Small film crews need to fly a compact cinema camera and bring back steady pictures from the air. We need a multirotor camera drone with a stabilised gimbal. One person flies it. A second aims the camera by a separate radio link and watches its picture. The aim must be free to turn without end, and the craft must stay out of the shot.

It is sold through specialist dealers, who set it up, balance the customer's camera and repair crash damage with hand tools. They must be able to change a damaged arm, or remove the gimbal, without cutting or soldering a wire. It flies outdoors in dry weather and lands on firm ground.

We assemble in our own workshop, which has machine tools, routers and printers. Regular suppliers do moulding, casting, sheet metal, composites, springs, gears, finishing, electronics and wiring.

| Need | Target or limit |
|---|---|
| Yearly volume | 200 |
| Camera | 2 kg; up to 140 wide, 115 high, 140 mm long with lens; 1/4-20 tripod socket |
| Camera mounting | holds 40 N downward |
| Flight supply | 14.8 V lithium polymer |
| Mass ready to fly, without camera | 5.0 kg |
| Circle swept by the propellers | 1,650 mm at most |
| Standing height | 600 mm at most |
| Hover with 2 kg camera | 6 minutes, with a fifth of the charge left |
| One motor stopped, 2 kg camera | still lands under control |
| Clear picture, camera level | 60° wide, 36° high, at every heading |
| Aim | endless pan; tilt from 25° up to straight down; horizon held through 25° of bank each way |
| Aiming speed | 120°/s on each axis |
| Touchdown | 0.5 m/s, level, no damage |

# The design

**What has to stay in the air**

I start with the stopped motor, because it sets the number of rotors. On a flat six with alternate hands, balance after a failure leaves the rotor opposite the dead one standing still. It can't go below zero, so there is no correction left in one direction, however large the propellers are. With eight I can keep lift, tilt and yaw in balance. At 18 N a rotor, the four nearest the dead one give 18 N each, the next two 7.5 N and the opposite one 14.9 N: 102 N in all.

The parts add up to an estimated 5.85 kg, and the wiring to 0.27 kg. With the camera I therefore work with 8.1 kg, or 79 N, so seven rotors can carry it. All eight give 144 N, 1.8 times the weight.

The 381 mm propellers stand on a 550 mm radius. Neighbouring motors are 421 mm apart, which leaves 40 mm between the tips, and the swept circle is 1,481 mm. A 10 Ah pack at 68 A in hover gives 10 × 0.8 / 68 h = 7.1 minutes.

**Keeping the legs out of the picture**

Any fixed leg under the airframe that reaches the ground must cross a level view at some heading, whatever its radius. Retracting legs would avoid that, but each needs a powered joint, and one that sticks spoils the landing. I hang three legs on the pan stage, so they turn with the camera. The front two stand 60° either side of the view, well outside its 30° half width.

The price is that the pan joint now carries the gimbal in flight and the airframe on the ground. Two 20 × 32 × 7 bearings, 43 mm apart face to face, do both. The lower one is bonded in and takes thrust both ways. A wave washer under the upper one takes up the scatter of the plates.

Upward, the propellers set the limit. Their tips reach 740 mm out, and the picture needs 18° above level. With the tips 288 mm above the tilt axis they would appear at 21°, and a lean of 3° toward the view would bring them in. I therefore make legs and post 70 mm longer. The tips then pass 358 mm above the axis, and arctan(358/740) = 26° allows 8° of lean.

**One tube, one clamp**

All the main members are 25 × 23 mm carbon tube. Under 18 N a boom bends 1.5 mm: 18 × (422³ − 68³) / (3 × 55,000 × 5,438). Aluminium tube of that size would bend a little less but weigh 204 g/m against 117, which is 0.3 kg more in the booms alone. Mass is my worst problem, so carbon wins.

One moulded clamp half in glass-filled nylon serves 62 places, or 12,400 a year, which justifies a mould. It has draft, hollow posts and a parting on the split face. Six leg clamps and six post clamps are moulded in one piece and slit.

Plates are routed, since their outlines differ and need no tooling. Where stiffness or a stalled pan or tilt drive counts I use G10, about 20 GPa against 8 for phenolic laminate. The other plates are phenolic. Those of the leg hub and the roll drive aren't lightly loaded, and their strength has still to be worked out. Motor mounts, the roll hub, link heads and link rings are milled aluminium; shafts, housings and feet are turned.

The hub has two 2 mm G10 plates with the booms clamped between them at radii of 78 and 122 mm. Their give brings a boom's first mode down to an estimated 31 Hz. Hover turns the rotors at 5,400 × √(9.8/18) = 3,980 rpm, or 66 Hz.

Twelve hollow silicone balls of 3 N/mm join hub and gimbal. With 3.6 kg below and 4.5 kg above, they ring at about 21 Hz, a third of rotor speed. At twice the weight they stretch 71/36 = 2.0 mm, inside the 4 mm slack of two safety ties.

**One type of servo for three axes**

A standard servo stalls at 1.2 N m and turns at 750°/s. Driving an axis directly would waste most of that speed. A reduction of 4.5 keeps 167°/s and gives 1.2 × 4.5 × 0.92 = 5.0 N m at stall. I rate a third of that, 1.7 N m, for steady work.

- **Tilt and roll** use 90- and 20-tooth belt pulleys. A camera 10 mm out of balance needs 0.2 N m. A potentiometer coupled to the tilt shaft and one geared to the yoke close the two loops.
- **Pan** uses gears, 84 to 18 teeth, 4.67 to 1: 5.0 N m and 161°/s. The 48-tooth idler carries the drive out to 99 mm, where the servo can clamp to a leg tube beyond the hub plates. Turning 3.6 kg at an assumed 0.15 m radius of gyration up to 120°/s in a quarter of a second takes 0.68 N m.

The 5 N m of a stalled tilt drive passes through one link strip. Across its screw holes, 9.2 × 5²/6 = 38 mm³ gives 130 MPa. That is the limit of phenolic, so the strips are G10.

The cradle balances in three directions. Its clamps slide sideways on the tube. The camera plate slides and has two holes, which puts the camera screw 17 to 41 mm behind the tilt axis; beyond that its knob meets the tube or the shelf. The link strips bolt at three heights, so the plate lies 49, 58 or 67 mm below that axis.

**Wires, building and repair**

The gimbal has its own two-cell pack, regulator, receiver and video sender, so no wire crosses the endless pan joint. Roll and tilt move little enough for slack loops. Motor leads run inside the booms to plugs on the speed controllers. The flight pack's plugs differ in sex, so they can't be reversed.

I build the leg hub first, then post, yoke, cradle and drives. The pan shaft goes in next, then the legs. The airframe is built separately and buttoned onto the isolators; the flight pack and propellers come last. One ring nut frees the gimbal. A boom draws out once its clamps are slack, its leads unplugged and their cable tie cut; on the rear boom the GPS lead must be freed too.

**Check against the brief**

- Camera size: met. The link strips stand 80.5 and 94.5 mm from the camera screw, against 70 needed. A 115 × 140 mm camera balanced at its middle sweeps 91 mm; the roll head begins at 113.
- Socket: met, by the captive 1/4-20 screw, if the socket lies 17 to 41 mm behind the camera's centre of gravity, and that lies about 49, 58 or 67 mm above its base. Other cameras can't be fully balanced, so I ask the buyer which ones must fit.
- 40 N on the mounting: the camera tube sees 3 MPa; the clamps' grip is to be tested.
- 14.8 V: met, with a four-cell pack.
- Mass: missed, at an estimated 6.1 kg against 5.0. No cheap cut saves 1.1 kg, so I ask the buyer whether 6.1 kg will do.
- Swept circle: met, 1,481 mm against 1,650. Height: met, 594 mm against 600.
- Hover: 7.1 minutes by calculation, to be flown.
- One motor stopped: 102 N against 79 N; control is to be tested.
- Clear picture: met only up to 8° of lean. If the craft leans further toward the view, as in faster forward flight, propellers enter the top of the picture. They also do when the camera tilts up.
- Aim: met up to 8° of lean. Pan is endless, and tilt runs from 33° up to 98° down. If it ended at 30° and 90°, the camera would lose 25° up once the craft leaned more than 5° toward the view, and straight down whenever it leaned back. Past 90° the camera tube's rings come round to the roll head. At the lowest setting they reach 106 mm from the tilt axis, and the head begins at 113. Roll covers 25° each way; just short of 30° on one side the feedback sector runs out of teeth. The stop comes only at 33°, so the yoke can swing out of mesh and the loop lose its place. Before release the sector must be made wider or the stop set closer.
- Aiming speed: 161 and 167°/s unloaded; to be tested with a camera.
- Steady pictures: not shown yet; the gyro stabilisers and isolators have to prove themselves in flight. The second operator's separate link is met, by the gimbal's own receiver and video sender.
- Touchdown: to be tested. At 0.5 m/s the airframe pushes down with about 250 N, and a front foot sees some 100 N. A hard landing can put the full 250 N on one foot. I estimate that a leg of 2 mm plate, 332 mm long, buckles near 146 N; the craft would then tip with its propellers turning. The legs are 402 mm long, so their plates are 3 mm thick: 146 × (3/2)³ × (332/402)² = 336 N, a third more than the full load. Whether the leg hub bears 250 N on one foot has still to be worked out.
- Hand-tool repair: met, by the ring nut, clamps and plugs. The cross tube, its bonded corners and the roll hub are changed as one.
- 200 a year: suits routing and machining, with moulds only for the clamps.

Other weak spots stay open. The cradle passes the cages' screw heads by 1.5 mm, and at its lowest setting clears the roll head by only about 1 mm. How far these gaps close under load must be worked out, and the parts trimmed if they touch. The gimbal has no seals and no brakes, so without power only friction and balance hold the camera. The motor supply has no fuse, because a blown one would drop the craft. A short in the pack leads could therefore start a fire, which I have to put to the buyer.

**Open points**

- Release waits for the leg hub's check, the change to the roll sector or stop, and for the other sums and tests named above.
- The buyer must answer on mass, on leans beyond 8°, on the cameras to be carried and on the missing fuse.

design.py (build123d, millimetres) builds the pieces and their assembly, and ends with product, the parts list, where each made piece names the folder of its shop programs. Its other words: bodies: what moves as one, the first standing still; joins: how the copies of a body hold; joints: a tree, each at 0 in the pose drawn; couples: gears, screws, belts and cables; order: each copy with the way it comes from, and how far; show: about six seconds of the product at work; carries: the load of its use; yearly: how many are made in a year; spec: the ratings, loads, sizes and flows of such a product; drives: what moves each axis; tools: tool points with their payload; balances: it walks, flies, swims or balances; harnesses: wires and cables with their ends, holds and runs, cut to length. Part 1 of 5:

FILE: design.py
"""Cinema octocopter with a three-axis servo gimbal, built from 25 mm carbon tubes, split clamps and routed plates."""
import math
from collections import defaultdict

from build123d import *

# The tubes are stock carbon fibre and epoxy (55 GPa, 600 MPa). Their clear coat and sealed ends keep the fibres from the aluminium and the leads.
# Every screw without a lock nut, every set screw and the ring nut take medium thread-locker. Screws through nylon clamps get 0.6 N m more than their nuts drag.
BASE = (Align.CENTER, Align.CENTER, Align.MIN)
HANG = (Align.CENTER, Align.CENTER, Align.MAX)
SIDES = (-1, 1)

# ---- Skeleton
BOOMS, MOTOR_R, BOOM_Z = 8, 550, 490
BOOM_STEP = 360 / BOOMS
LEG_Z, LEG_R = 418, 174
REAR_EXTRA = 100  # the rear leg tube is longer, since it carries the post
LEGS = ((-30, 0), (210, 0), (90, REAR_EXTRA))  # heading, extra length
POST_Y = 140  # from the pan axis back to the post
ROLL_Z, TILT_Z, CROSS_Z, CAMERA_TUBE_Z = 184, 180, 166.5, 108
YOKE_X, CAGE_X, LINK_X = -7, 126, 95.5  # the yoke is slid left to balance the tilt drive; the links pass the cages' screw heads by 1.5
ROLL_RANGE, TILT_RANGE = [-30, 30], [-33, 98]

# ---- Building system
TUBE_D, TUBE_WALL, PLATE, THIN_PLATE, THICK_PLATE = 25, 1, 2, 1.5, 5
TUBE_GRAMS = 117  # a metre
M3, M3_CLEAR, M25, M25_CLEAR, M5 = 3, 3.4, 2.5, 2.7, 5
PITCH = {M25: 0.45, M3: 0.5, M5: 0.8}
LEAD_IN, ROUTED_R, SLEEVE_EDGE, SLEEVE_PLAY, PILOT_PLAY, THREAD_LEAD = 0.3, 1.2, 0.2, 0.2, 0.1, 0.8
CLAMP_H, CLAMP_SPLIT, CLAMP_BOLT = 16, 0.3, 17.5  # from the tube's axis to seat, split face and screw
CLAMP_W, CLAMP_WALL, CLAMP_POST, CLAMP_WEB, CLAMP_MOUTH, CLAMP_BLEND = 12, 2, 7.4, 2, 3.8, 0.5
DRAFT, SHUT_OFF = 1, 3.5  # the collar's ends lean more, since cavity and core shut on each other there
PRESS, SLIP = 0.01, 0.02  # a bearing's seat is so much under its outer ring, and a shaft under its bore; shoulders take the thrust
SKIN = CLAMP_H + PLATE  # from a tube's axis to the outer face of its plates
BUTTON_HEAD = {M3: (5.7, 1.65, 2), M25: (4.7, 1.4, 1.5)}  # ISO 7380: across, high, key
CAP_HEAD = {M3: (5.5, 3, 2.5), M25: (4.5, 2.5, 2)}  # ISO 4762
LOCK_NUT = {M3: (5.5, 2.4, 3.2), M25: (5, 2, 2.75)}  # flats, hexagon, whole height
BROACH_NUT = (5.6, 4.2, 1.5)  # across, its hole, height of body and of shank
STANDOFF_D, TAP_DEEP, PILOT_DEEP = 6, 8, 10
PIN_D, PIN_WALL, POST_PIN_L, CORNER_PIN_L = 3, 0.25, 36, 26  # light spring pins, ISO 13337

# ---- Hub
BOOM_FROM, BOOM_L = 68, 455
HUB_CLAMPS = (78, 122)
HUB_R, HUB_ARM, HUB_VALLEY = 128, 23, 121
# Half of each window (radius, half width), and its angle from a boom
LOWER_WINDOWS = (([(90, 15), (115, 25)], BOOM_STEP / 2), ([(82, 14), (118, 14)], 0), ([(38, 8), (72, 16)], 0))
UPPER_WINDOWS = (([(70, 6), (98, 17)], BOOM_STEP / 2), ([(84, 9), (116, 9)], 0))
HUB_OPENING, TRIM_WALL, TRIM_LIP = 120, 0.8, 1.8  # the power board lifts out through it; a trim guards the leads from its edge
SUPPLY_X, SUPPLY_Y, SUPPLY_HOLE, LINK_Y = -23, (-11.5, 2.7), 4.4, -26  # pads of the battery wires and of the controller's lead
BOARD_D, BOARD_T, BOARD_HOLES, BOARD_HOLE, SOCKET_R = 92, 2, 45, 3.2, 38
INSULATOR_T, BOARD_POST = 0.5, 5
BOARD_LIFT = INSULATOR_T + BOARD_POST
STACK_LIFT, STACK_SIDES, STACK_HALF, STACK_ARM = 25, ((-33, 12), (19, 3)), 21, 9  # the controller's plate over the board; each side with its corner radius
GROMMET_X, GROMMET_HOLE, GROMMET_BORE, GROMMET_D, GROMMET_LIP = -25.5, 10, 7, 14, 2
TRAY_LIFT, TRAY_X, TRAY_Y, TRAY_POST = 30, 113, 42, (104, 30)
TRAY_WINDOWS, TRAY_SLOTS = (-93, -62, -31, 0, 31, 62, 93), (-88, -56, 56, 88)
MAST_R, MAST_H, MAST_REACH = 210, 50, 20  # the compass stands on the rear boom, away from the heavy currents
PACK_X, PACK_L, PACK_W, PACK_H, PACK_NOSE = 3, 176, 52, 51, 21
PACK_VOLTS = 14.8
PAD_L, PAD_W, PAD_T = 130, 40, 2
STRAP_W, STRAP_T, TIE_SLOT = 20, 1.2, (16, 3)
SMALL_TIE, SAFETY_TIE = (2.5, 1, (4.6, 4.8, 3.6)), (3.6, 1.2, (6.2, 6.4, 4.6))  # width, thickness, head
TAIL_D, TAIL_R, TAIL_TURN, TAIL_Y, PLUG_D, PLUG_L = 6.5, 85, 30, (-14, 2), 10, 18
BULLET, MINUS_PLUG_D, LEAD_PLUG_L = (6, 10), 8, 13  # 6 mm bullet contacts
BAND_R, BAND_L, BAND_T = 430, 56, 0.2
ISOLATOR_GAP, ISOLATOR_BALL, ISOLATOR_LIP, ISOLATOR_NECK, ISOLATOR_BORE, LIP_T = 18, 19, 15, 10, 6, 2
ISOLATOR_WALL, ISOLATOR_CONE = 1.5, 5
ISOLATOR_R, INNER_ISOLATOR_R, INNER_ISOLATORS = 81, 56, (0, 3, 4, 7)
SAFETY_SPOKES, SAFETY_LACE, SAFETY_SPAN, SAFETY_SLACK = (1, 5), (10, 4), 30, 4  # the ties' spokes; pitch and size of their holes; their loop
GIMBAL_PLATE_R, GIMBAL_SCALLOP, GIMBAL_WINDOWS = 90, (98, 24), (([(28, 5), (66, 14)], 0),)
GIMBAL_PLATE_Z = BOOM_Z - SKIN - ISOLATOR_GAP - PLATE
DECK_Z = BOOM_Z + SKIN
STACK_Z = BOOM_Z - CLAMP_H + BOARD_LIFT + BOARD_T + STACK_LIFT
TRAY_Z = DECK_Z + TRAY_LIFT
PACK_Z = TRAY_Z + PLATE + PAD_T

# ---- Cased electronics: length, width, height with their foam tape
ESC, ESC_R, ESC_EDGE, ESC_NECK = (46, 26, 9), 85, 4, (5, 20, 6.5)  # the sleeve shrinks to a neck: long, wide, high
ESC_SINK, ESC_SINK_X, ESC_FINS, ESC_FIN = (22, 19, 3.5), 6, 6, 1.5
ESC_CAN, ESC_CAN_Y, ESC_CAN_Z = (10, 16), 5.5, 9  # two capacitors at the supply's end
ESC_SOCKET, ESC_PITCH = (5, 6), 5.5  # three sleeved 3.5 mm bullet sockets
ESC_TIE_WAY = (5, 1.5)  # a cable tie passes between its two pads of foam tape
NAVIGATOR, NAVIGATOR_R, NAVIGATOR_STEP, TELEMETRY = (22, 30, 21), 108, (7, 8), (24, 17, 10)
CONTROLLER, OUTPUT_RING, CORNER_PORT = (36, 40, 12), 11, (13, 16.5)
RECEIVER, MONITOR, STABILISER = (24, 20, 9), (20, 17, 9), (30, 24, 7)
REGULATOR, SENDER, GPS = (36, 19, 9), (24, 22, 8), (44, 11)
GIMBAL_PACK, LAMP, LAMP_LEAN, LAMP_TURN = (57, 21, 30), (21, 10, 26), -8, 35
RIBBON, RIBBON_BEND, RIBBON_L = (3.6, 1.2), 5.6, 16  # the lamp's flat lead
LAMP_LENS, LAMP_RELIEF = (7, 0.8), (6, 4.5)
SADDLE_FROM, SADDLE_TO = 6.5, 14  # the roll gyro's seat, from the cross tube's axis
HEADER_DEEP, HEADERS = 3, (-11, -2, 2, 11)

# ---- Motor mount, about the motor's axis at the height of the boom's axis
MOUNT_BACK, MOUNT_FRONT, MOUNT_TIP, MOUNT_H = -68, -25, 29, 14.3
MOUNT_STOP, LEAD_WAY = BOOM_FROM + BOOM_L - MOTOR_R, 21
MOUNT_EAR, MOUNT_EAR_L, MOUNT_WAIST, MOUNT_GAP = 18.3, 8, -47, 0.6  # the cap's screws draw on this gap
MOUNT_BOLTS = [(x, s * 15.2) for x in (-64, -30) for s in SIDES]
CAP_LEDGE, CAP_EDGE, CAP_POCKET, CAP_TONGUE = 8, 4.5, (14, 18.8), (19, 2.4)  # pocket: across, and from the middle; tongue: long, deep
MOUNT_WINDOW, CAP_WINDOW, MILLED_R = (29, 24.6), (29, 19), 4.5
DECK_LOW, DECK_TOP, DECK_HALF = -3, 2, 22.5
DECK_SIDE = [(-14, DECK_HALF, 8), (14, DECK_HALF, 8), (MOUNT_TIP, 11, 4)]
DECK_BOLTS = [(x, s * y) for x, y in ((-20, 16.2), (25, 7)) for s in SIDES]
BAY_FLOOR, BAY_T, BAY_HALF, BAY_RAIL, BAY_END, BAY_WALL, BAY_VENT = -10, 1.5, 11.5, 3, 22, 6, (8, 6, 2.2)
DECK_WINDOW = [(MOUNT_FRONT, 13), (-16, 13), (-12, 19.5), (13, 19.5), (BAY_END, 12.5)]
MOTOR_PLATE_T, SHAFT_HOLE = THIN_PLATE, 16
SHELF_X, SHELF_L, SHELF_W, SHELF_T = -50, 74, 26, 1.2
SHELF_OPENING = 22  # across the window under the mount's own

# ---- Outrunner 4014
MOTOR_D, MOTOR_BASE_D, MOTOR_BASE_H, MOTOR_BOLTS = 46, 41, 4, 25
SKIRT_Z, CAN_Z, CAP_Z, CONE_Z, SEAT_Z, SEAT_D, CAN_WALL = 5, 8.5, 27.5, 37, 39.5, 19, 1.2
STATOR_D, STATOR_H, STATOR_Z, STATOR_YOKE, SLOTS, POLES = 40, 14, 11, 21, 12, 14
TOOTH_W, COIL_W, COIL_L, AIR_GAP = 2.6, 5.4, 7.5, 0.3
MOTOR_TUBE_D, MOTOR_TUBE_H, MOTOR_SHAFT, MOTOR_BEARING = 13, 27, 4, (4, 9, 4)

# ---- Propeller 15 x 5.5: radius, chord in plan, how far its middle is swept back, height of trailing and leading edge, thickness
BLADE = ((6, 14, 0, 1.5, 1.5, 2.2), (10, 14, 0, 1.5, 2.6, 2.6), (15, 13.5, 0.3, 2.5, 7.2, 3.2), (21, 13, 1, 4, 11.6, 3.2), (30, 15, 1.5, 5, 14.6, 2.8), (42, 21, 2, 4.3, 14.9, 2.4), (60, 28, 2.5, 3.2, 14.3, 2.1),
         (80, 29, 2, 4.3, 13.5, 1.9), (100, 26, 1, 5.8, 12.5, 1.7), (122, 23, 0, 6.6, 11, 1.5), (145, 19, 0, 6.6, 9.5, 1.3), (165, 16, 0.5, 6.1, 8.2, 1.1), (180, 12, 1.5, 5.6, 6.9, 1), (190.5, 5, 4, 5.2, 5.7, 0.8))
BLADE_EDGE, PROP_HUB_D, PROP_HUB_H, PROP_BOLTS, PROP_HOLE = 0.4, 20, 3, 12, 3.2
PROP_ANGLES = (92, 0, 0, 0, 90, 73, -9, 36)

# ---- Legs: along the tube from the middle of the clamps, and up from its axis
LEG_TUBE_FROM, LEG_TUBE_L, LEG_CLAMP, LEG_LEAN, LEG_PLATE = 13.5, 207, 20.5, 1.75, 3
FOOT_AT, FOOT_D, FOOT_EDGE, FOOT_BOSS, FOOT_EYE, KNEE_AT = (122, -401.6), 32, 1, 8, 10.5, (87, -290)
LEG_OUTLINE = ((-26, 22.5, 5), (-26, -39, 12), (-12.5, -68), (-9.5, -69.5), (7, -103), (4.8, -105.5), (19, -135), (22.5, -136.5), (106, -389), (104, -393), (114, -404), (129, -398),
               (62.5, -140), (64, -137), (53.5, -108), (50.5, -106), (39.5, -74.5), (41.2, -71.5), (29.5, -44, 20), (26, -20, 20), (26, 22.5, 5), (16, 22.5, 3), (13, 19, 3), (-13, 19, 3), (-16, 22.5, 3))
LEG_WINDOWS = (((-15, -24, 4), (12.5, -24, 6), (36, -93, 1.5), (-15, -44, 8)), ((5, -79), (47, -123, 8), (61, -166, 2.5), (42, -163, 2.5)),
               ((43.5, -174, 2.5), (63.5, -178, 2.5), (91.5, -284, 2.5), (79, -281, 2.5)), ((84.5, -298, 2), (95.5, -297, 2), (117.5, -384), (113.5, -384)),
               ((-15, 13.5), (0, 7, 14), (15, 13.5)), ((-15, -13.5), (15, -13.5), (0, -7, 14)))
KEYHOLE = ((3, -2, 1.8), (10, -2, 2), (15, -6, 3), (21, 0, 3), (15, 6, 3), (10, 2, 2), (3, 2, 1.8))

# ---- Standard servo, about its output, from the underside of its ears
SERVO_L, SERVO_W, SERVO_MID, SERVO_UP, SERVO_DOWN = 40.4, 20, -10.1, 10, 26.7
SERVO_EARS, SERVO_EAR_T, SERVO_BAND, SERVO_BOSS, SERVO_COLLAR, SERVO_EXIT = 54.5, 2.5, (-20, -5), 13, 11.6, -23
SERVO_BOLTS = [(SERVO_MID + i * 49.5 / 2, j * 5) for i in SIDES for j in SIDES]
SERVO_HOLE, SERVO_PLAY, TENSION_PLAY = 4, 0.6, 1.6  # the tilt servo slides 0.7 each way on its screws to tension its belt
SPLINE_Z, SPLINE_H, SPLINE_D, SPLINE_ROOT, SPLINE_TEETH, OUTPUT_D = 12.1, 3.8, 5.9, 5.4, 25, 8

# ---- Belts HTD 3M and gears
BELT_PITCH, BELT_W, BELT_BACK, BELT_LAND, BELT_TOOTH = 3, 6, 0.8, 0.38, (1.84, 1.15)
GROOVE_W, GROOVE_DEEP, PULLEY_FACE, FLANGE_T = 2, 1.3, 7, 1
BIG_TEETH, SMALL_TEETH, SHORT_BELT = 90, 20, 110
BIG_FLANGE, SMALL_FLANGE, SMALL_HUB_H = 88, 21, 2
BELT_Z = SPLINE_Z + SMALL_HUB_H + FLANGE_T + PULLEY_FACE / 2
MODULE, SECTOR_TEETH, SECTOR_T, SECTOR_CHORD, SECTOR_W = 1.25, 72, 5, 32, 60
PAN_MODULE, WHEEL_TEETH, IDLER_TEETH, PINION_TEETH, BACKLASH = 1, 84, 48, 18, 0.06
FEEDBACK_TEETH, FEEDBACK_SHIFT = 10, 0.4

# ---- Pan joint
PAN_CLAMPS, PAN_SERVO_CLAMPS, ARM_HALF, PAN_BORE = (19.5, 75), (89, 127), 22.5, 26.2
PAN_BEARING, PAN_SHOULDER, PAN_HOLLOW = (20, 32, 7), 23, 16  # bearing 6804
HOUSING_D, HOUSING_FLANGE, HOUSING_RIM, HOUSING_LIP, HOUSING_BORE = 36, 60, 1.5, 1.5, 29
BARREL_D, BARREL_BORE, REGISTER = 26, 24, 3  # the upper housing's barrel centres the lower one
WAVE_WASHER, WAVE_HIGH, WAVE_FREE = (31.6, 26.4, 0.4), 1.6, 3  # 50 N and 35 N/mm: it takes up the scatter of plates and clamps
PAN_FLANGE_D, PAN_FLANGE_T, PAN_BOLT_R, PAN_THREAD_L = 42, 3, 17, 6
PAN_RECESS_D, PAN_RECESS, WHEEL_FACE = 76, 7, 9
IDLER_PLATE_D, IDLER_NOSE, IDLER_PLATE_WINDOWS = 94, 9, (62, 86)
IDLER_FACE, IDLER_BOSS, IDLER_HOLES = 3, (12, 1), (6, 12, 14)  # boss: across, high, which also lifts the wheel off the plate; holes: how many, across, at radius
STUD_D, STUD_HEAD, STUD_PILOT, RUN_PLAY, END_PLAY = 8, (12, 0.8), (5, 1.8), 0.04, 0.1
WASHER = (7, 3.2, 0.5)  # ISO 7089
RING_NUT, RING_NUT_RELIEF = (27, 3.5, 3), 1  # M20 x 1: across, high, slot; the bevel of its face
PAN_SERVO_SIDE, PAN_SERVO_DROP = 40, 6
PAN_SERVO_Z = LEG_Z + CLAMP_H - PAN_SERVO_DROP - SERVO_EAR_T
IDLER_PLATE_Z = LEG_Z + SKIN + HOUSING_RIM
WHEEL_Z = IDLER_PLATE_Z + PLATE + IDLER_BOSS[1]
STUD_L = IDLER_BOSS[1] + IDLER_FACE + END_PLAY
IDLER_R = PAN_MODULE * (WHEEL_TEETH + IDLER_TEETH) / 2
PINION_R = IDLER_R + PAN_MODULE * (IDLER_TEETH + PINION_TEETH) / 2
UPPER_SEAT, LOWER_SEAT = SKIN + HOUSING_LIP + WAVE_HIGH, SKIN + REGISTER + 1  # from the leg tubes' axis to each bearing

# ---- Post and roll joint
POST_FROM, POST_L, TEE_SPAN = 198, 206, 28
TEE_CLAMPS, CARRIER_CLAMPS, CHEEK_CLAMPS = (392, 362), (233, 272), (204, 216.5)
CARRIER_Z = sum(CARRIER_CLAMPS) / 2
TEE_PIN_Z, CHEEK_PIN_Z, PIN_TAB = sum(TEE_CLAMPS) / 2, 224.5, 4.5  # a cross pin at each end of the post carries the yoke if the clamps slacken
CARRIER_LEFT, CARRIER_RIGHT, CARRIER_HALF = -44, 30, 28
BEARING, SHAFT_D, SHOULDER_D, SHAFT_FLAT, SHAFT_HEAD = (8, 16, 5), 8, 10.5, 0.7, 1.5  # bearing 688
HOLDER_D, HOLDER_FLATS, HOLDER_H, HOLDER_SPIGOT, HOLDER_BORE, HOLDER_BOLT = 27, 22, 6.5, 15, 13, 10.8
HOLDER_FACE = SKIN + HOLDER_H
CHEEK_LUG = (CLAMP_BOLT, -54.5)
CHEEK_SIDE = [(10, 18, 8), (10, 37.5, 2), (21.5, 37.5, 4), (21.5, 17, 3), (18, 14.5, 2.5), (25.5, -12, 45), (20.5, -36, 25), (13, -47, 3), (21.5, -51.5, 3.5), (21.5, -58.5, 3.8)]
CHEEK_ARCH, CHEEK_CHIN = [(9.5, -58.5, 3), (9.5, -44, 8.5)], (23, -8, 15)
CHEEK_WINDOWS = ([(10, -13.5), (13.5, -16), (10.5, -23.5)], [(12.5, -30), (5.5, -38, 5)])
ROLL_DROP = ROLL_Z - CROSS_Z
ROLL_HUB_L, SLEEVE_D, ROLL_BOSS, ROLL_LUG, ROLL_LUG_L, ROLL_BOLT, SLIT = 54, 29, (16, 20, 9), (10, 21.5), 32, (12, 18), 1
STOP_RIB = (4, 3.5)  # wide, and above the roll axis: 3 degrees past the range it meets a post of the clamp above it
ROLL_SERVO_LIFT = 30
ROLL_SERVO_Y = SKIN + ROLL_SERVO_LIFT + PLATE  # from the post's axis to the back of the servo's plate
ROLL_BELT_Y = ROLL_SERVO_Y + SERVO_EAR_T - BELT_Z
# The roll pulley's web, up and across from its axis: a bar along the cross tube, which forks to the rim at each end
WEB_BAR, WEB_BRANCH, BRANCH_W, WEB_R, WEB_HOLE = (26, 62), ((9, 27.5), (24, 33)), 4.5, 1.7, (17.5, 12)

# ---- Roll feedback: a three-turn 13 mm potentiometer with M7 x 0.75 bush, whose pinion runs on the sector
FEEDBACK_HEADING, FEEDBACK_R = -102, MODULE * ((SECTOR_TEETH + FEEDBACK_TEETH) / 2 + FEEDBACK_SHIFT)
ROLL_POT, ROLL_POT_SHAFT, ROLL_POT_L, ROLL_POT_FLAT = (13, 16), 4, 25, (0.5, 10)  # body: across, deep; flat: deep, long
ROLL_POT_TAG, ROLL_POT_PITCH = (1.6, 0.4, 4), 3.5
FEEDBACK_HUB, FEEDBACK_FACE, FEEDBACK_SCREW = (10, 7.5), 4, 3.5

# ---- Potentiometer 16 mm with M7 x 0.75 bush, and its coupling
POT_D, POT_DEEP, POT_BUSH, POT_BUSH_L, POT_SHAFT, POT_L, POT_FLAT = 16.5, 8.5, 7, 7, 6, 15, 1.5
POT_TAB, POT_LUG, POT_REACH, POT_LUG_Z, POT_NUT = 7.8, 5, 17.5, -3.5, 10
COUPLING_D, COUPLING_L, COUPLING_SCREW = 15, 13, 3.5
COUPLING_BACK = POT_BUSH_L + 0.8 + COUPLING_L  # from the potentiometer's face
SHAFT_BACK = POT_L + 0.7

# ---- Yoke, tilt joint and cradle
CORNER_W, CORNER_FACE, SPIGOT_L, SPIGOT_D, SPIGOT_BORE, CORNER_LUG, CORNER_BOLT = 26, 15, 20, 22.8, 20, 5, (6, -18)
SPIGOT_LEAD = 0.6
SIDE_RISE = TILT_Z - CROSS_Z
SIDE_FROM, CAGE_CLAMPS, CAGE_NOSE = 14, (22, 76), -26
SIDE_L = POST_Y + CORNER_W / 2 - SIDE_FROM
CROSS_L = 2 * (CAGE_X - CORNER_FACE)
CAGE_END, CAGE_HALF = CAGE_CLAMPS[1] + 9, 22
CAGE_BEARING, CAGE_FLANGE, BOND_PLAY, IDLE_HEAD = (8, 12, 3.5), (13.6, 0.8), 0.05, 9.2  # flanged bearing MF128
COVER_T, COVER_EDGE, COVER_BOSS, COVER_BOLT, COVER_SINK = 4.5, 3, (21, 2), 15.5, (6, 1.7)  # boss and the screws' sinks: across, high
COVER_ROOM = (14, 3)  # for the bearing's flange and the shaft's head
TILT_SERVO_DROP, POT_POSTS, POT_LIFT = 38.5, ((56, 11), (64, -2)), 45
TILT_BELT_X = CLAMP_H - SERVO_EAR_T + BELT_Z
TILT_RIM_D, TILT_HUB_D, TILT_HUB_H, TILT_SCREW_Z, TILT_WEB, SPOKES, SPOKE_W = 79, 18, 19.2, 14.7, 2.5, 5, 6
TILT_RIM_Z = TILT_BELT_X - PULLEY_FACE / 2 - FLANGE_T - HOLDER_FACE
ROLL_RIM_LIFT = ROLL_BELT_Y - TILT_BELT_X  # the roll pulley has the tilt pulley's rim and hub, on a longer neck
LINK_W, HEAD_H, HEAD_FRONT, HEAD_BACK, LINK_BOLT, HEAD_BOLT_Z = 16, 15, -10, 7, 4.2, -9
HEAD_ROWS = [HEAD_BOLT_Z - 9 * k for k in range(3)]  # the strips go to lower holes to bring a taller camera's centre of gravity onto the tilt axis
STRIP_T, STRIP_END, STRIP_SLOT, RING_D, RING_LUG, RING_BOLT_Z = THICK_PLATE, 4.5, (14, 4), 29, 5, 18
RING_RIB = (32, 2)
CAMERA_TUBE_L = 2 * LINK_X + LINK_W
STRIP_SPAN = TILT_Z + HEAD_BOLT_Z - CAMERA_TUBE_Z - RING_BOLT_Z
CAMERA_CLAMP, PERCH_W, PERCH_SEAT, PERCH_HALF, PERCH_EAR, PERCH_JAW, PERCH_BOLT, PERCH_R = 26, 10, 14, 23.5, 4.5, 3.5, 20.2, 2.2  # the two ring clamps under the camera's shelf
CAMERA_SHELF, CAMERA_SHELF_Y, SHELF_WINDOW, COUNTERBORE = (64, 84, 4), 14, (35, 66, 17), (6.5, 2.5)  # window: wide, long, middle
CAMERA_PLATE, CAMERA_PLATE_Y, TONGUE, PLATE_WINDOW = (40, 82, THICK_PLATE), 8, (2.5, 1.5), (9, 68, 12.5)  # tongue: wide, thick; window: wide, long, off centre
RAIL_L, RAIL_T, RAIL_EDGE, RAIL_PLAY = 50, 2.8, (2.5, 4.6), 0.2  # raised edge: wide, high
LOCK_Y, LOCK_SLOT, NUT_GROOVE = -21, (-27, -5), 5.7  # the screw that locks the sliding plate
# A camera's socket lies behind its centre of gravity. It is balanced by the choice of hole, by sliding the plate between its rails, and by sliding the clamps on the tube.
CAMERA_HOLES, CAMERA_HOLE, CAMERA_RECESS, QUARTER_INCH = (24, 40), 6.6, 11.6, 6.35  # tripod screw 1/4-20, ISO 1222
KNOB_D, KNOB_H, STUD_PROUD, CLIP_D, CLIP_GROOVE, CLIP_T = 18, 8, 4.5, 11, 5, 0.7
GYRO_ANGLE, GYRO_SPAN, GYRO_Y, GYRO_BOLTS = (15, 20, 2), (24, 68), 40, ((9, 30), (9, 50))  # from the camera shelf's right edge
JACK_Y, JACK_BODY, JACK_OFF, JACK_NECK, JACK_BORE, JACK_HOLE, JACK_NUT = 61.5, (9, 10.5, 10), -0.75, (6, 4.5), (3.6, 14), 6.2, (8, 1.8)  # 3.5 mm socket for the camera's video lead
JACK_TAG, JACK_TAGS = (1.2, 0.3, 3.5), ((-2.8, 3.6), (2.8, 3.6), (0, -5.4))


# ---- Sketch helpers
def polar(radius, angle):
    return radius * math.cos(math.radians(angle)), radius * math.sin(math.radians(angle))


def turned(x, y, angle):
    c, s = polar(1, angle)
    return x * c - y * s, x * s + y * c


def outline(corners, radius=ROUTED_R):
    """A face through corners (x, y) or (x, y, radius), all rounded."""
    with BuildSketch() as face:
        with BuildLine():
            FilletPolyline(*[c[:2] for c in corners], radius=[c[2] if len(c) > 2 else radius for c in corners], close=True)
        make_face()
    return face.sketch


def about_x(half):
    return [*half, *[(c[0], -c[1], *c[2:]) for c in reversed(half)]]


def about_y(half):
    return [*half, *[(-c[0], *c[1:]) for c in reversed(half)]]


def section(points):
    """The half section (r, z) of a round piece."""
    with BuildSketch(Plane.XZ) as half:
        Polygon(*points, align=None)
    return half.sketch


def drill(points, diameter):
    with Locations(*points):
        Hole(diameter / 2)


def clamp_bolts(stations, headings=(0,)):
    return [turned(x, s * CLAMP_BOLT, a) for a in headings for x in stations for s in SIDES]


def post_bolts(heights, origin):
    return [(s * CLAMP_BOLT, z - origin) for z in heights for s in SIDES]


def holder_seat(x, y, angle=0):
    dx, dy = polar(HOLDER_BOLT, angle)
    drill([(x, y)], HOLDER_SPIGOT)
    drill([(x + s * dx, y + s * dy) for s in SIDES], M25_CLEAR)


def pot_seat(angle):
    drill([(0, 0)], POT_BUSH + 0.3)
    drill([polar(POT_TAB, angle)], M25_CLEAR)


def pitch_radius(teeth):
    return teeth * BELT_PITCH / (2 * math.pi)


def centres(teeth, belt):
    """Distance from a pulley to the servo's, for a belt of so many teeth."""
    r1, r2 = pitch_radius(teeth), pitch_radius(SMALL_TEETH)
    span = belt * BELT_PITCH / 2
    for _ in range(20):
        a = math.asin((r1 - r2) / span)
        span = (belt * BELT_PITCH - r1 * (math.pi + 2 * a) - r2 * (math.pi - 2 * a)) / (2 * math.cos(a))
    return span


def pulley_teeth(teeth):
    """Round HTD grooves; groove 0 lies on x."""
    tip, half, step = pitch_radius(teeth) - BELT_LAND, GROOVE_W / 2, 360 / teeth
    floor, mouth = tip - GROOVE_DEEP, math.sqrt(tip ** 2 - half ** 2)
    with BuildSketch() as wheel:
        with BuildLine(mode=Mode.PRIVATE) as tooth:
            ThreePointArc((floor + half, -half), (floor, 0), (floor + half, half))
            for s in SIDES:
                Line((floor + half, s * half), (mouth, s * half))
            ThreePointArc((mouth, half), polar(tip, step / 2), turned(mouth, -half, step))
        add(Face(Wire([edge.rotate(Axis.Z, k * step) for k in range(teeth) for edge in tooth.edges()])))
    return wheel.sketch


def gear_teeth(module, teeth, shift=0, backlash=BACKLASH):
    """Involute teeth, 20 degrees; tooth 0 points along x."""
    pressure, pitch, step = math.radians(20), module * teeth / 2, 360 / teeth
    base, tip, root = pitch * math.cos(pressure), pitch + (1 + shift) * module, pitch - (1.25 - shift) * module
    thick = module * (math.pi / 2 + 2 * shift * math.tan(pressure)) - backlash

    def half(r):
        a = math.acos(min(1, base / r))
        return math.degrees(thick / (2 * pitch) + math.tan(pressure) - pressure - math.tan(a) + a)

    low = max(base, root)
    with BuildSketch() as wheel:
        with BuildLine(mode=Mode.PRIVATE) as tooth:
            for s in SIDES:
                ThreePointArc(*[polar(r, s * half(r)) for r in (low, (low + tip) / 2, tip)])
                if low > root:
                    Line(polar(root, s * half(low)), polar(low, s * half(low)))
            ThreePointArc(polar(tip, -half(tip)), (tip, 0), polar(tip, half(tip)))
            Line(polar(root, half(low)), polar(root, step - half(low)))
        add(Face(Wire([edge.rotate(Axis.Z, k * step) for k in range(teeth) for edge in tooth.edges()])))
    return wheel.sketch


def meshed(angle, teeth, heading, mate):
    """How a mate that stands at that heading from a gear is turned, so that their teeth mesh."""
    return heading + 180 + (180 + (heading - angle) * teeth) / mate


def spoke_windows(inside, outside, angles, width):
    with BuildSketch() as windows:
        Circle(outside / 2)
        Circle(inside / 2, mode=Mode.SUBTRACT)
        for angle in angles:
            Rectangle(outside, width, rotation=angle, align=(Align.MIN, Align.CENTER), mode=Mode.SUBTRACT)
        fillet(windows.vertices(), 3.5)
    return windows.sketch


def spline_points(play=0):
    return [polar(((SPLINE_ROOT if k % 2 else SPLINE_D) - play) / 2, 180 * k / SPLINE_TEETH) for k in range(2 * SPLINE_TEETH)]


def leg_gap(height):
    """Half the room between a leg's two plates, which lean together toward the foot."""
    return CLAMP_H / math.cos(math.radians(LEG_LEAN)) + height * math.tan(math.radians(LEG_LEAN))


def leg_height(on_plate):
    return turned(on_plate, CLAMP_H + LEG_PLATE / 2, LEG_LEAN)[0]


BOOM_ANGLES = [k * BOOM_STEP for k in range(BOOMS)]
OUTER_ISOLATOR_AT = [polar(ISOLATOR_R, a + BOOM_STEP / 2) for a in BOOM_ANGLES]
INNER_ISOLATOR_AT = [polar(INNER_ISOLATOR_R, (k + 0.5) * BOOM_STEP) for k in INNER_ISOLATORS]
SAFETY_ANGLES = [(k + 0.5) * BOOM_STEP for k in SAFETY_SPOKES]
BOARD_BOLTS = [turned(i * BOARD_HOLES / 2, j * BOARD_HOLES / 2, BOOM_STEP / 2) for i in SIDES for j in SIDES]
TRAY_BOLTS = [(i * TRAY_POST[0], j * TRAY_POST[1]) for i in SIDES for j in SIDES]
MOTOR_BOLT_AT = [polar(MOTOR_BOLTS / 2, 45 + 90 * k) for k in range(4)]
PROP_BOLT_AT = [(0, s * PROP_BOLTS / 2) for s in SIDES]
PAN_BOLTS = [polar(PAN_BOLT_R, 45 + 90 * k) for k in range(4)]
PAN_NUT_Z, PAN_SHOULDER_Z = (LEG_Z + s * (seat + PAN_BEARING[2]) - GIMBAL_PLATE_Z - PLATE for s, seat in zip(SIDES, (LOWER_SEAT, UPPER_SEAT)))
HOUSING_BOLTS = clamp_bolts(PAN_CLAMPS[:1], (0, 120, 240))
PAN_SERVO_R = math.sqrt(PINION_R ** 2 - PAN_SERVO_SIDE ** 2)
PAN_HEADING = LEGS[1][0] - math.degrees(math.atan2(PAN_SERVO_SIDE, PAN_SERVO_R))
TILT_SERVO_Y = math.sqrt(centres(BIG_TEETH, SHORT_BELT) ** 2 - TILT_SERVO_DROP ** 2)
TILT_HEADING = -math.degrees(math.atan2(TILT_SERVO_DROP, TILT_SERVO_Y))
ROLL_SERVO_Z = ROLL_Z + centres(BIG_TEETH, SHORT_BELT)
FOOT_W = round(2 * leg_gap(leg_height(FOOT_AT[1]) - FOOT_BOSS / 2), 2)
FOOT_RIM_W = FOOT_W - 1
KNEE_W = round(2 * leg_gap(leg_height(KNEE_AT[1]) - FOOT_BOSS / 2), 2)
ROLL_SHAFT_L = 2 * HOLDER_FACE + TILT_HUB_H + ROLL_RIM_LIFT
IDLE_SHAFT_L = CAGE_X + SKIN + CAGE_FLANGE[1] - LINK_X + LINK_W / 2
TILT_POT_X = SKIN + POT_LIFT + PLATE
DRIVE_SHAFT_L = CAGE_X + TILT_POT_X - SHAFT_BACK - LINK_X + LINK_W / 2
ROLL_FLATS = ((HOLDER_FACE - 5, HOLDER_FACE + 5), (ROLL_SHAFT_L - 10, ROLL_SHAFT_L))
IDLE_FLATS = ((IDLE_SHAFT_L - 13, IDLE_SHAFT_L - 3),)
DRIVE_FLATS = ((3, 13), (DRIVE_SHAFT_L - 15, DRIVE_SHAFT_L))
SECTOR_BOLTS = about_x([(ROLL_DROP + ROLL_BOLT[1], ROLL_BOLT[0])])
ON_FLAT, JOURNAL = SHAFT_D / 2 - SHAFT_FLAT, SHAFT_D - SLIP
SUPPLY_PADS = [(s * SUPPLY_X, s * y) for s in (1, -1) for y in SUPPLY_Y]
FEEDBACK_XY = polar(FEEDBACK_R, FEEDBACK_HEADING)
COVER_BOLTS = about_x([(0, COVER_BOLT)])
RAIL_BOLTS = about_x([(CAMERA_CLAMP, PERCH_BOLT)])
GYRO_NUTS = [(CAMERA_SHELF[0] / 2 - x, y) for x, y in GYRO_BOLTS]


# ---- Tubes
def tube(length):
    with BuildPart() as part:
        with BuildSketch(Plane.YZ):
            Circle(TUBE_D / 2)
            Circle(TUBE_D / 2 - TUBE_WALL, mode=Mode.SUBTRACT)
        extrude(amount=length)
    return part.part


def make_boom():
    return tube(BOOM_L)


def make_front_leg_tube():
    return tube(LEG_TUBE_L)


def make_rear_leg_tube():
    return tube(LEG_TUBE_L + REAR_EXTRA)


def make_post():
    """The two pin holes are drilled in one jig, square to each other."""
    with BuildPart() as part:
        add(tube(POST_L))
        for z, turn in ((TEE_PIN_Z, 0), (CHEEK_PIN_Z, 90)):
            with Locations((z - POST_FROM, 0)):
                Cylinder(PIN_D / 2, POST_PIN_L, rotation=(turn, 0, 0), mode=Mode.SUBTRACT)
    return part.part


def make_cross_tube():
    """Both pin holes are drilled in one jig, so that they are parallel."""
    with BuildPart() as part:
        add(tube(CROSS_L))
        drill([(SPIGOT_L / 2, 0), (CROSS_L - SPIGOT_L / 2, 0)], PIN_D)
    return part.part


def make_side_tube():
    return tube(SIDE_L)


def make_camera_tube():
    return tube(CAMERA_TUBE_L)


# ---- Mouldings
def clamp_side(split, seat):
    """Collar, web and two hollow posts, from the split to the seat for a plate."""
    high, floor = seat - split, Plane.XY.offset(split)
    lean = high * math.tan(math.radians(DRAFT))
    with BuildPart() as part:
        Cylinder(TUBE_D / 2 + CLAMP_WALL, 2 * CLAMP_W, rotation=(0, 90, 0))
        with BuildSketch(floor):
            Rectangle(CLAMP_W, 3 * CLAMP_BOLT)
        extrude(amount=high, taper=SHUT_OFF, mode=Mode.INTERSECT)
        with BuildSketch(floor):
            Rectangle(CLAMP_WEB, 2 * CLAMP_BOLT)
        extrude(amount=high, taper=DRAFT)
        with Locations(*[(0, s * CLAMP_BOLT, split) for s in SIDES]):
            Cone(CLAMP_POST / 2, CLAMP_POST / 2 - lean, high, align=BASE)
            Cone(*sorted((CLAMP_MOUTH / 2, M3_CLEAR / 2), reverse=split > 0), high, align=BASE, mode=Mode.SUBTRACT)
        Cylinder(TUBE_D / 2, 2 * CLAMP_W, rotation=(0, 90, 0), mode=Mode.SUBTRACT)
        flanks = part.faces().filter_by(GeomType.PLANE).filter_by(lambda face: 0.1 < abs(face.center().X) < CLAMP_WEB / 2)
        roots = flanks.edges().filter_by(GeomType.LINE, reverse=True)
        fillet([*roots, *part.edges().filter_by(GeomType.BSPLINE)], CLAMP_BLEND)  # where web, collar and posts meet
    return part.part


def make_clamp_half():
    return clamp_side(CLAMP_SPLIT, CLAMP_H)


def slit_clamp(lean, slit=True):
    """A clamp in one piece, sawn through at the post on +y, whose screw draws it shut. Its seats lean together toward -y."""
    side, reach = clamp_side(0, CLAMP_H + 1), CLAMP_BOLT + CLAMP_POST
    with BuildPart() as part:
        add(side)
        mirror(about=Plane.XY)
        with BuildSketch(Plane.YZ):
            Polygon(*about_x([turned(s * reach, CLAMP_H, lean) for s in (1, -1)]), align=None)
        extrude(amount=CLAMP_W, both=True, mode=Mode.INTERSECT)
        if slit:
            Box(2 * CLAMP_W, reach, 2 * CLAMP_SPLIT, align=(Align.CENTER, Align.MIN, Align.CENTER), mode=Mode.SUBTRACT)
    return part.part


def make_leg_clamp():
    return slit_clamp(LEG_LEAN)


def make_post_clamp():
    return slit_clamp(0)


# ---- Airframe plates
def hub_outline():
    return outline([p for a in BOOM_ANGLES for p in (turned(HUB_R, -HUB_ARM, a), turned(HUB_R, HUB_ARM, a), polar(HUB_VALLEY, a + BOOM_STEP / 2))], 8)


def window_rings(rings):
    with BuildSketch() as windows:
        for half, angle in rings:
            window = outline(about_x(half), 4)
            with PolarLocations(0, BOOMS, angle):
                add(window)
    return windows.sketch


def make_lower_hub_plate():
    with BuildPart() as part:
        with BuildSketch():
            add(hub_outline())
            add(window_rings(LOWER_WINDOWS), mode=Mode.SUBTRACT)
            Circle(BOARD_HOLES / 2, mode=Mode.SUBTRACT)
        extrude(amount=PLATE)
        drill(clamp_bolts(HUB_CLAMPS, BOOM_ANGLES) + BOARD_BOLTS, M3_CLEAR)
        drill(OUTER_ISOLATOR_AT + INNER_ISOLATOR_AT, ISOLATOR_NECK)
    return part.part


def make_upper_hub_plate():
    with BuildPart() as part:
        with BuildSketch():
            add(hub_outline())
            add(window_rings(UPPER_WINDOWS), mode=Mode.SUBTRACT)
            Circle(HUB_OPENING / 2, mode=Mode.SUBTRACT)
        extrude(amount=PLATE)
        drill(clamp_bolts(HUB_CLAMPS, BOOM_ANGLES) + TRAY_BOLTS, M3_CLEAR)
    return part.part


def make_controller_plate():
    with BuildPart() as part:
        with BuildSketch():
            add(outline(about_x([(x, STACK_HALF, r) for x, r in STACK_SIDES])))
            for bolt in BOARD_BOLTS[:2]:
                SlotCenterPoint((0, 0), bolt, STACK_ARM)
            offset(amount=ROUTED_R)
            offset(amount=-ROUTED_R)
        extrude(amount=THIN_PLATE)
        drill(BOARD_BOLTS, M3_CLEAR)
        drill([(GROMMET_X, y) for y in SUPPLY_Y], GROMMET_HOLE)
    return part.part


def make_battery_tray():
    with BuildPart() as part:
        with BuildSketch():
            RectangleRounded(2 * TRAY_X, 2 * TRAY_Y, 8)
            with Locations(*[(x, 0) for x in TRAY_WINDOWS]):
                RectangleRounded(26, PAD_W - 8, 4, mode=Mode.SUBTRACT)
            with Locations(*[(x, s * (TRAY_Y - 9)) for x in TRAY_SLOTS for s in SIDES]):
                SlotOverall(20, 8, mode=Mode.SUBTRACT)
            with GridLocations(0, PACK_W + STRAP_T, 1, 2):
                SlotOverall(STRAP_W + 0.6, 3.5, mode=Mode.SUBTRACT)
        extrude(amount=PLATE)
        drill(TRAY_BOLTS, M3_CLEAR)
    return part.part


def make_battery_pad():
    with BuildPart() as part:
        with BuildSketch():
            RectangleRounded(PAD_L, PAD_W, 5)
        extrude(amount=PAD_T)
    return part.part


def make_power_board():
    with BuildPart() as part:
        Cylinder(BOARD_D / 2, BOARD_T, align=BASE)
        drill(BOARD_BOLTS, BOARD_HOLE)
        drill(SUPPLY_PADS, SUPPLY_HOLE)
    return part.part


def make_board_insulator():
    with BuildPart() as part:
        Cylinder(BOARD_D / 2, INSULATOR_T, align=BASE)
        drill(BOARD_BOLTS, BOARD_HOLE)
    return part.part


def make_mast_plate():
    with BuildPart() as part:
        extrude(outline(about_x([(-CLAMP_W / 2, ARM_HALF, 5), (MAST_REACH + ARM_HALF, ARM_HALF, MAST_REACH)])), amount=THIN_PLATE)
        drill([(MAST_REACH, 0)], GPS[0] / 2)
        drill(clamp_bolts((0,)), M3_CLEAR)
    return part.part


def make_gimbal_plate():
    with BuildPart() as part:
        with BuildSketch() as flat:
            Circle(GIMBAL_PLATE_R)
            with PolarLocations(GIMBAL_SCALLOP[0], BOOMS):
                Circle(GIMBAL_SCALLOP[1], mode=Mode.SUBTRACT)
            fillet(flat.vertices(), 5)
            add(window_rings(GIMBAL_WINDOWS), mode=Mode.SUBTRACT)
        extrude(amount=PLATE)
        drill([(0, 0)], PAN_SHOULDER)
        drill(PAN_BOLTS, M3_CLEAR)
        drill(OUTER_ISOLATOR_AT + INNER_ISOLATOR_AT, ISOLATOR_NECK)
        drill([turned(INNER_ISOLATOR_R, s * SAFETY_LACE[0] / 2, a) for a in SAFETY_ANGLES for s in SIDES], SAFETY_LACE[1])
    return part.part


# ---- Motor mount
def mount_side():
    """One side of the clamp block in plan: an ear at each end and a waist between."""
    first, second = MOUNT_BACK + MOUNT_EAR_L, MOUNT_FRONT - MOUNT_EAR_L - 1
    waist = MOUNT_EAR - MOUNT_H
    return [(MOUNT_BACK, MOUNT_EAR, 2), (first, MOUNT_EAR, 2), (first + waist, MOUNT_H, 4.5), (second - waist, MOUNT_H, 4.5), (second, MOUNT_EAR, 2)]

def make_motor_mount():
    """The boom's bed, and a frame for the motor's plate over an open bay."""
    back, start = Plane.YZ.offset(MOUNT_BACK), (Align.MIN, Align.CENTER, Align.MAX)
    with BuildPart() as part:
        with BuildSketch(Plane.XY.offset(DECK_LOW)):
            add(outline(about_x([*mount_side(), (MOUNT_FRONT + 2, MOUNT_EAR, 6), *DECK_SIDE])))
        extrude(amount=DECK_TOP - DECK_LOW)
        with BuildSketch(Plane.XY.offset(-MOUNT_H)):
            add(outline(about_x([*mount_side(), (MOUNT_FRONT, MOUNT_EAR, 2), (MOUNT_FRONT, BAY_HALF, MILLED_R), (BAY_END + BAY_WALL, BAY_HALF, 3)])))
        extrude(amount=MOUNT_H + DECK_LOW)
        with Locations((MOUNT_FRONT, 0, BAY_FLOOR - BAY_T)):
            Box(2 * MOUNT_TIP, 2 * DECK_HALF, MOUNT_H, align=start, mode=Mode.SUBTRACT)
        with BuildSketch(Plane.XY.offset(BAY_FLOOR)):
            add(outline(about_x(DECK_WINDOW), MILLED_R))
        extrude(amount=MOUNT_H, mode=Mode.SUBTRACT)
        with BuildSketch():
            with Locations(((MOUNT_FRONT + BAY_END) / 2, 0)):
                RectangleRounded(BAY_END - MOUNT_FRONT, 2 * (BAY_HALF - BAY_RAIL), MILLED_R)
            with Locations((MOUNT_WAIST, 0)):
                RectangleRounded(*MOUNT_WINDOW, MILLED_R)
        extrude(amount=-MOUNT_H, mode=Mode.SUBTRACT)
        for bore, end in ((TUBE_D, MOUNT_STOP), (LEAD_WAY, MOUNT_FRONT + 1)):  # the boom's seat, and its stop with the way for the leads
            with BuildSketch(back):
                Circle(bore / 2)
                Rectangle(bore, bore, align=(Align.CENTER, Align.MIN))
            extrude(amount=end - MOUNT_BACK, mode=Mode.SUBTRACT)
        with Locations((MOUNT_WAIST, 0, DECK_TOP)):  # the notch for the cap's tongues
            Box(CAP_TONGUE[0] + MOUNT_GAP, 2 * DECK_HALF, CAP_TONGUE[1], align=HANG, mode=Mode.SUBTRACT)
        with BuildSketch(Plane.YZ.offset(BAY_END)):
            with Locations((0, (BAY_FLOOR + DECK_LOW) / 2)):
                RectangleRounded(*BAY_VENT)
        extrude(amount=BAY_WALL, mode=Mode.SUBTRACT)
        with Locations(*[(x, y, DECK_TOP) for x, y in MOUNT_BOLTS + DECK_BOLTS]):
            Hole(M25 / 2, TAP_DEEP)
            Hole((M25 - PITCH[M25]) / 2, PILOT_DEEP)
    return part.part


def make_mount_cap():
    back, seam = Plane.YZ.offset(MOUNT_BACK), DECK_TOP + MOUNT_GAP
    crown = [(DECK_HALF, 0), (DECK_HALF, CAP_LEDGE), (MOUNT_H, CAP_LEDGE), (MOUNT_H, MOUNT_H - CAP_EDGE), (MOUNT_H - CAP_EDGE, MOUNT_H)]
    plan = outline(about_x([*mount_side(), (MOUNT_FRONT, MOUNT_EAR, 2)]))
    with BuildPart() as part:
        with BuildSketch(Plane.XY.offset(seam)):
            add(plan)
        extrude(amount=MOUNT_H - seam)
        with BuildSketch(Plane.XY.offset(seam)):
            add(plan)
            with Locations((MOUNT_WAIST, 0)):
                Rectangle(CAP_TONGUE[0], 2 * DECK_HALF, mode=Mode.INTERSECT)
        extrude(amount=-CAP_TONGUE[1])
        with BuildSketch(back):
            Polygon(*about_y(crown), align=None)
            Circle(TUBE_D / 2, mode=Mode.SUBTRACT)
        extrude(amount=MOUNT_FRONT - MOUNT_BACK, mode=Mode.INTERSECT)
        with Locations(*[(x, math.copysign(CAP_POCKET[1], y), CAP_LEDGE) for x, y in MOUNT_BOLTS]):
            Cylinder(CAP_POCKET[0] / 2, MOUNT_H, align=BASE, mode=Mode.SUBTRACT)
        with BuildSketch():
            with Locations((MOUNT_WAIST, 0)):
                RectangleRounded(*CAP_WINDOW, MILLED_R)
        extrude(amount=MOUNT_H, mode=Mode.SUBTRACT)
        drill(MOUNT_BOLTS, M25_CLEAR)
    return part.part


def make_motor_plate():
    with BuildPart() as part:
        extrude(outline(about_x([(MOUNT_FRONT + 0.5, MOUNT_EAR - 0.7, 3), *DECK_SIDE])), amount=MOTOR_PLATE_T)
        drill([(0, 0)], SHAFT_HOLE)
        drill(MOTOR_BOLT_AT, M3_CLEAR)
        drill(DECK_BOLTS, M25_CLEAR)
    return part.part


def make_mount_shelf():
    with BuildPart() as part:
        with BuildSketch():
            RectangleRounded(SHELF_L, SHELF_W, 5)
            with Locations((MOUNT_WAIST - SHELF_X, 0)):
                RectangleRounded(MOUNT_WINDOW[0], SHELF_OPENING, 3, mode=Mode.SUBTRACT)
        extrude(amount=SHELF_T)
    return part.part


# ---- Pan stage and legs
def make_leg_hub_plate():
    end = PAN_CLAMPS[1] + CLAMP_W / 2
    arms = (0, 120, 240)
    crotch = ARM_HALF / math.sin(math.radians(60))
    with BuildPart() as part:
        with BuildSketch():
            add(outline([p for a in arms for p in (turned(end, -ARM_HALF, a), turned(end, ARM_HALF, a), (*polar(crotch, a + 60), 35))], 5))
            with PolarLocations(sum(PAN_CLAMPS) / 2 + 3, len(arms)):
                SlotOverall(30, 14, mode=Mode.SUBTRACT)
        extrude(amount=PLATE)
        drill([(0, 0)], PAN_BORE)
        drill(clamp_bolts(PAN_CLAMPS, arms), M3_CLEAR)
    return part.part


def make_pan_servo_plate():
    first, last = PAN_SERVO_CLAMPS[0] - CLAMP_W / 2, PAN_SERVO_CLAMPS[1] + CLAMP_W / 2
    nose, far = PAN_SERVO_R - SERVO_MID - SERVO_EARS / 2 - 2, PAN_SERVO_SIDE + SERVO_W / 2 + 5
    with BuildPart() as part:
        with BuildSketch():
            add(outline([(last, ARM_HALF), (first, ARM_HALF), (first, -ARM_HALF - 2, 2), (nose, -ARM_HALF - 2, 2), (nose, -far), (last, -far)], 4))
            with Locations((PAN_SERVO_R - SERVO_MID, -PAN_SERVO_SIDE)):
                RectangleRounded(SERVO_L + SERVO_PLAY, SERVO_W + SERVO_PLAY, ROUTED_R, mode=Mode.SUBTRACT)
        extrude(amount=PLATE)
        drill([(sum(PAN_SERVO_CLAMPS) / 2, 0)], 22)
        drill(clamp_bolts(PAN_SERVO_CLAMPS) + [(PAN_SERVO_R - x, y - PAN_SERVO_SIDE) for x, y in SERVO_BOLTS], M3_CLEAR)
    return part.part


def make_pan_servo_strap():
    first, last = PAN_SERVO_CLAMPS
    with BuildPart() as part:
        with BuildSketch():
            with Locations(((first + last) / 2, 0)):
                RectangleRounded(last - first + CLAMP_W, 2 * ARM_HALF, 4)
                RectangleRounded(last - first - CLAMP_W, TUBE_D, 4, mode=Mode.SUBTRACT)
        extrude(amount=PLATE)
        drill(clamp_bolts(PAN_SERVO_CLAMPS), M3_CLEAR)
    return part.part


def make_leg_plate():
    rise = -leg_height(0)  # the clamps' screws meet the leaning plate so much higher
    with BuildPart() as part:
        with BuildSketch():
            add(outline(LEG_OUTLINE))
            with Locations(FOOT_AT):
                Circle(FOOT_EYE)
            for window in (*LEG_WINDOWS, KEYHOLE, [(-x, y, r) for x, y, r in KEYHOLE]):
                add(outline(window), mode=Mode.SUBTRACT)
        extrude(amount=LEG_PLATE)
        drill([*[(x, y + rise) for x, y in clamp_bolts((-LEG_CLAMP, LEG_CLAMP))], KNEE_AT, FOOT_AT], M3_CLEAR)
    return part.part


def make_foot():
    with BuildPart() as part:
        Cylinder(FOOT_D / 2, FOOT_RIM_W)
        chamfer(part.edges().filter_by(GeomType.CIRCLE), FOOT_EDGE)
        Cylinder(FOOT_BOSS / 2, FOOT_W)
        Hole(M3_CLEAR / 2)
    return part.part


def sleeve(outside, bore, length):
    with BuildPart() as part:
        Cylinder(outside / 2, length, align=BASE)
        chamfer(part.edges().filter_by(GeomType.CIRCLE), SLEEVE_EDGE)
        Hole(bore / 2)
    return part.part


def make_leg_spacer():
    return sleeve(FOOT_BOSS, M3_CLEAR, KNEE_W)


def make_pan_sleeve():
    """It lies between the inner rings, so that the ring nut's force passes the balls by."""
    return sleeve(PAN_SHOULDER, PAN_BEARING[0] + SLEEVE_PLAY, UPPER_SEAT + LOWER_SEAT)


def housing_cup(seat, floor, top):
    """Half section of a flange and a bearing's seat, from the rim inward."""
    return [(HOUSING_FLANGE / 2, 0), (HOUSING_FLANGE / 2, HOUSING_RIM), (HOUSING_D / 2, HOUSING_RIM), (HOUSING_D / 2, top - LEAD_IN), (HOUSING_D / 2 - LEAD_IN, top),
            (seat / 2 + LEAD_IN, top), (seat / 2, top - LEAD_IN), (seat / 2, floor)]


def make_pan_housing():
    """The upper one. Its bearing slides on the wave washer, and its barrel reaches down through both plates."""
    barrel, bore, end = (BARREL_D - SLIP) / 2, BARREL_BORE / 2, -2 * SKIN - REGISTER
    cup = housing_cup(PAN_BEARING[1] + SLIP, HOUSING_LIP, UPPER_SEAT - SKIN + PAN_BEARING[2] - 1)
    with BuildPart() as part:
        revolve(section([*cup, (bore, HOUSING_LIP), (bore, end), (barrel - LEAD_IN, end), (barrel, end + LEAD_IN), (barrel, 0)]), Axis.Z)
        drill(HOUSING_BOLTS, M3_CLEAR)
    return part.part


def make_lower_pan_housing():
    """In flight the gimbal hangs on the shoulder of this seat. The bearing is bonded in, and so also takes the airframe's landing."""
    floor, bore = LOWER_SEAT - SKIN, BARREL_D / 2
    cup = housing_cup(PAN_BEARING[1] + BOND_PLAY, floor, floor + PAN_BEARING[2])
    with BuildPart() as part:
        revolve(section([*cup, (HOUSING_BORE / 2, floor), (HOUSING_BORE / 2, REGISTER), (bore, REGISTER), (bore, 0)]), Axis.Z)
        drill(HOUSING_BOLTS, M3_CLEAR)
    return part.part


def make_pan_shaft():
    """Its flange lies on the gimbal plate; the lower end is threaded M20 x 1."""
    journal, pilot, end = (PAN_BEARING[0] - SLIP) / 2, (PAN_SHOULDER - PILOT_PLAY) / 2, PAN_NUT_Z - PAN_THREAD_L
    with BuildPart() as part:
        revolve(section([(0, end), (journal - THREAD_LEAD, end), (journal, end + THREAD_LEAD), (journal, PAN_SHOULDER_Z), (pilot, PAN_SHOULDER_Z), (pilot, 0), (PAN_FLANGE_D / 2, 0),
                         (PAN_FLANGE_D / 2, PAN_FLANGE_T - LEAD_IN), (PAN_FLANGE_D / 2 - LEAD_IN, PAN_FLANGE_T), (0, PAN_FLANGE_T)]), Axis.Z)
        Hole(PAN_HOLLOW / 2)
        drill(PAN_BOLTS, M3_CLEAR)
    return part.part


def make_pan_wheel():
    high = GIMBAL_PLATE_Z - WHEEL_Z
    with BuildPart() as part:
        extrude(gear_teeth(PAN_MODULE, WHEEL_TEETH), amount=WHEEL_FACE)
        Cylinder(PAN_FLANGE_D / 2, high, align=BASE)
        Cylinder(PAN_RECESS_D / 2, 2 * PAN_RECESS, mode=Mode.SUBTRACT)
        extrude(spoke_windows(PAN_FLANGE_D + 2, PAN_RECESS_D - 2, range(0, 360, 360 // SPOKES), SPOKE_W), amount=high, mode=Mode.SUBTRACT)
        Hole(PAN_SHOULDER / 2)
        drill(PAN_BOLTS, M3)
    return part.part


def make_idler_plate():
    """The wide plate under the pan wheel. It is centred on the upper housing, and its nose carries the idler."""
    r = IDLER_PLATE_D / 2
    flank = math.degrees(math.acos((r - IDLER_NOSE) / IDLER_R))
    x, y = polar(IDLER_NOSE, flank)
    with BuildPart() as part:
        with BuildSketch():
            Circle(r)
            Polygon(*about_x([(IDLER_R + x, y), polar(r, flank)]), align=None)
            with Locations((IDLER_R, 0)):
                Circle(IDLER_NOSE)
            add(spoke_windows(*IDLER_PLATE_WINDOWS, range(0, 360, 60), SPOKE_W), mode=Mode.SUBTRACT)
        extrude(amount=PLATE)
        drill([(0, 0)], HOUSING_D + BOND_PLAY)
        drill([(IDLER_R, 0)], STUD_PILOT[0])
        drill([turned(*p, LEGS[2][0] - PAN_HEADING) for p in HOUSING_BOLTS], M3_CLEAR)
    return part.part


def make_pan_idler():
    """It lies low on its plate, between the foot of the pinion and the foot of the wheel."""
    count, across, radius = IDLER_HOLES
    with BuildPart() as part:
        extrude(gear_teeth(PAN_MODULE, IDLER_TEETH), amount=IDLER_FACE)
        Cylinder(IDLER_BOSS[0] / 2, IDLER_BOSS[1], align=HANG)
        Hole(STUD_D / 2)
        with PolarLocations(radius, count):
            Hole(across / 2)
    return part.part


def make_idler_stud():
    journal, pilot, head, low = (STUD_D - RUN_PLAY) / 2, (STUD_PILOT[0] - SLIP) / 2, STUD_HEAD[0] / 2, -STUD_PILOT[1]
    with BuildPart() as part:
        revolve(section([(0, low), (pilot - LEAD_IN, low), (pilot, low + LEAD_IN), (pilot, 0), (journal - LEAD_IN, 0), (journal, LEAD_IN), (journal, STUD_L), (head, STUD_L),
                         (head, STUD_L + STUD_HEAD[1]), (0, STUD_L + STUD_HEAD[1])]), Axis.Z)
        Hole((M3 + SLEEVE_PLAY) / 2)
    return part.part


def make_pan_pinion():
    with BuildPart() as part:
        Cylinder(SHOULDER_D / 2, SMALL_HUB_H, align=BASE)
        with BuildSketch(Plane.XY.offset(SMALL_HUB_H)):
            add(gear_teeth(PAN_MODULE, PINION_TEETH))
        extrude(amount=FLANGE_T + PULLEY_FACE)
        with BuildSketch():
            Polygon(*spline_points(), align=None)
        extrude(amount=SMALL_HUB_H + FLANGE_T + PULLEY_FACE, mode=Mode.SUBTRACT)
    return part.part


def make_servo_pulley():
    with BuildPart() as part:
        Cylinder(SHOULDER_D / 2, SMALL_HUB_H, align=BASE)
        with Locations((0, 0, SMALL_HUB_H)):
            Cylinder(SMALL_FLANGE / 2, FLANGE_T, align=BASE)
        with BuildSketch(Plane.XY.offset(SMALL_HUB_H + FLANGE_T)):
            add(pulley_teeth(SMALL_TEETH))
        extrude(amount=PULLEY_FACE)
        with BuildSketch():
            Polygon(*spline_points(), align=None)
        extrude(amount=SMALL_HUB_H + FLANGE_T + PULLEY_FACE, mode=Mode.SUBTRACT)
    return part.part


def make_pulley_flange():
    with BuildPart() as part:
        Cylinder(SMALL_FLANGE / 2, FLANGE_T, align=BASE)
        Hole(M3_CLEAR / 2)
    return part.part
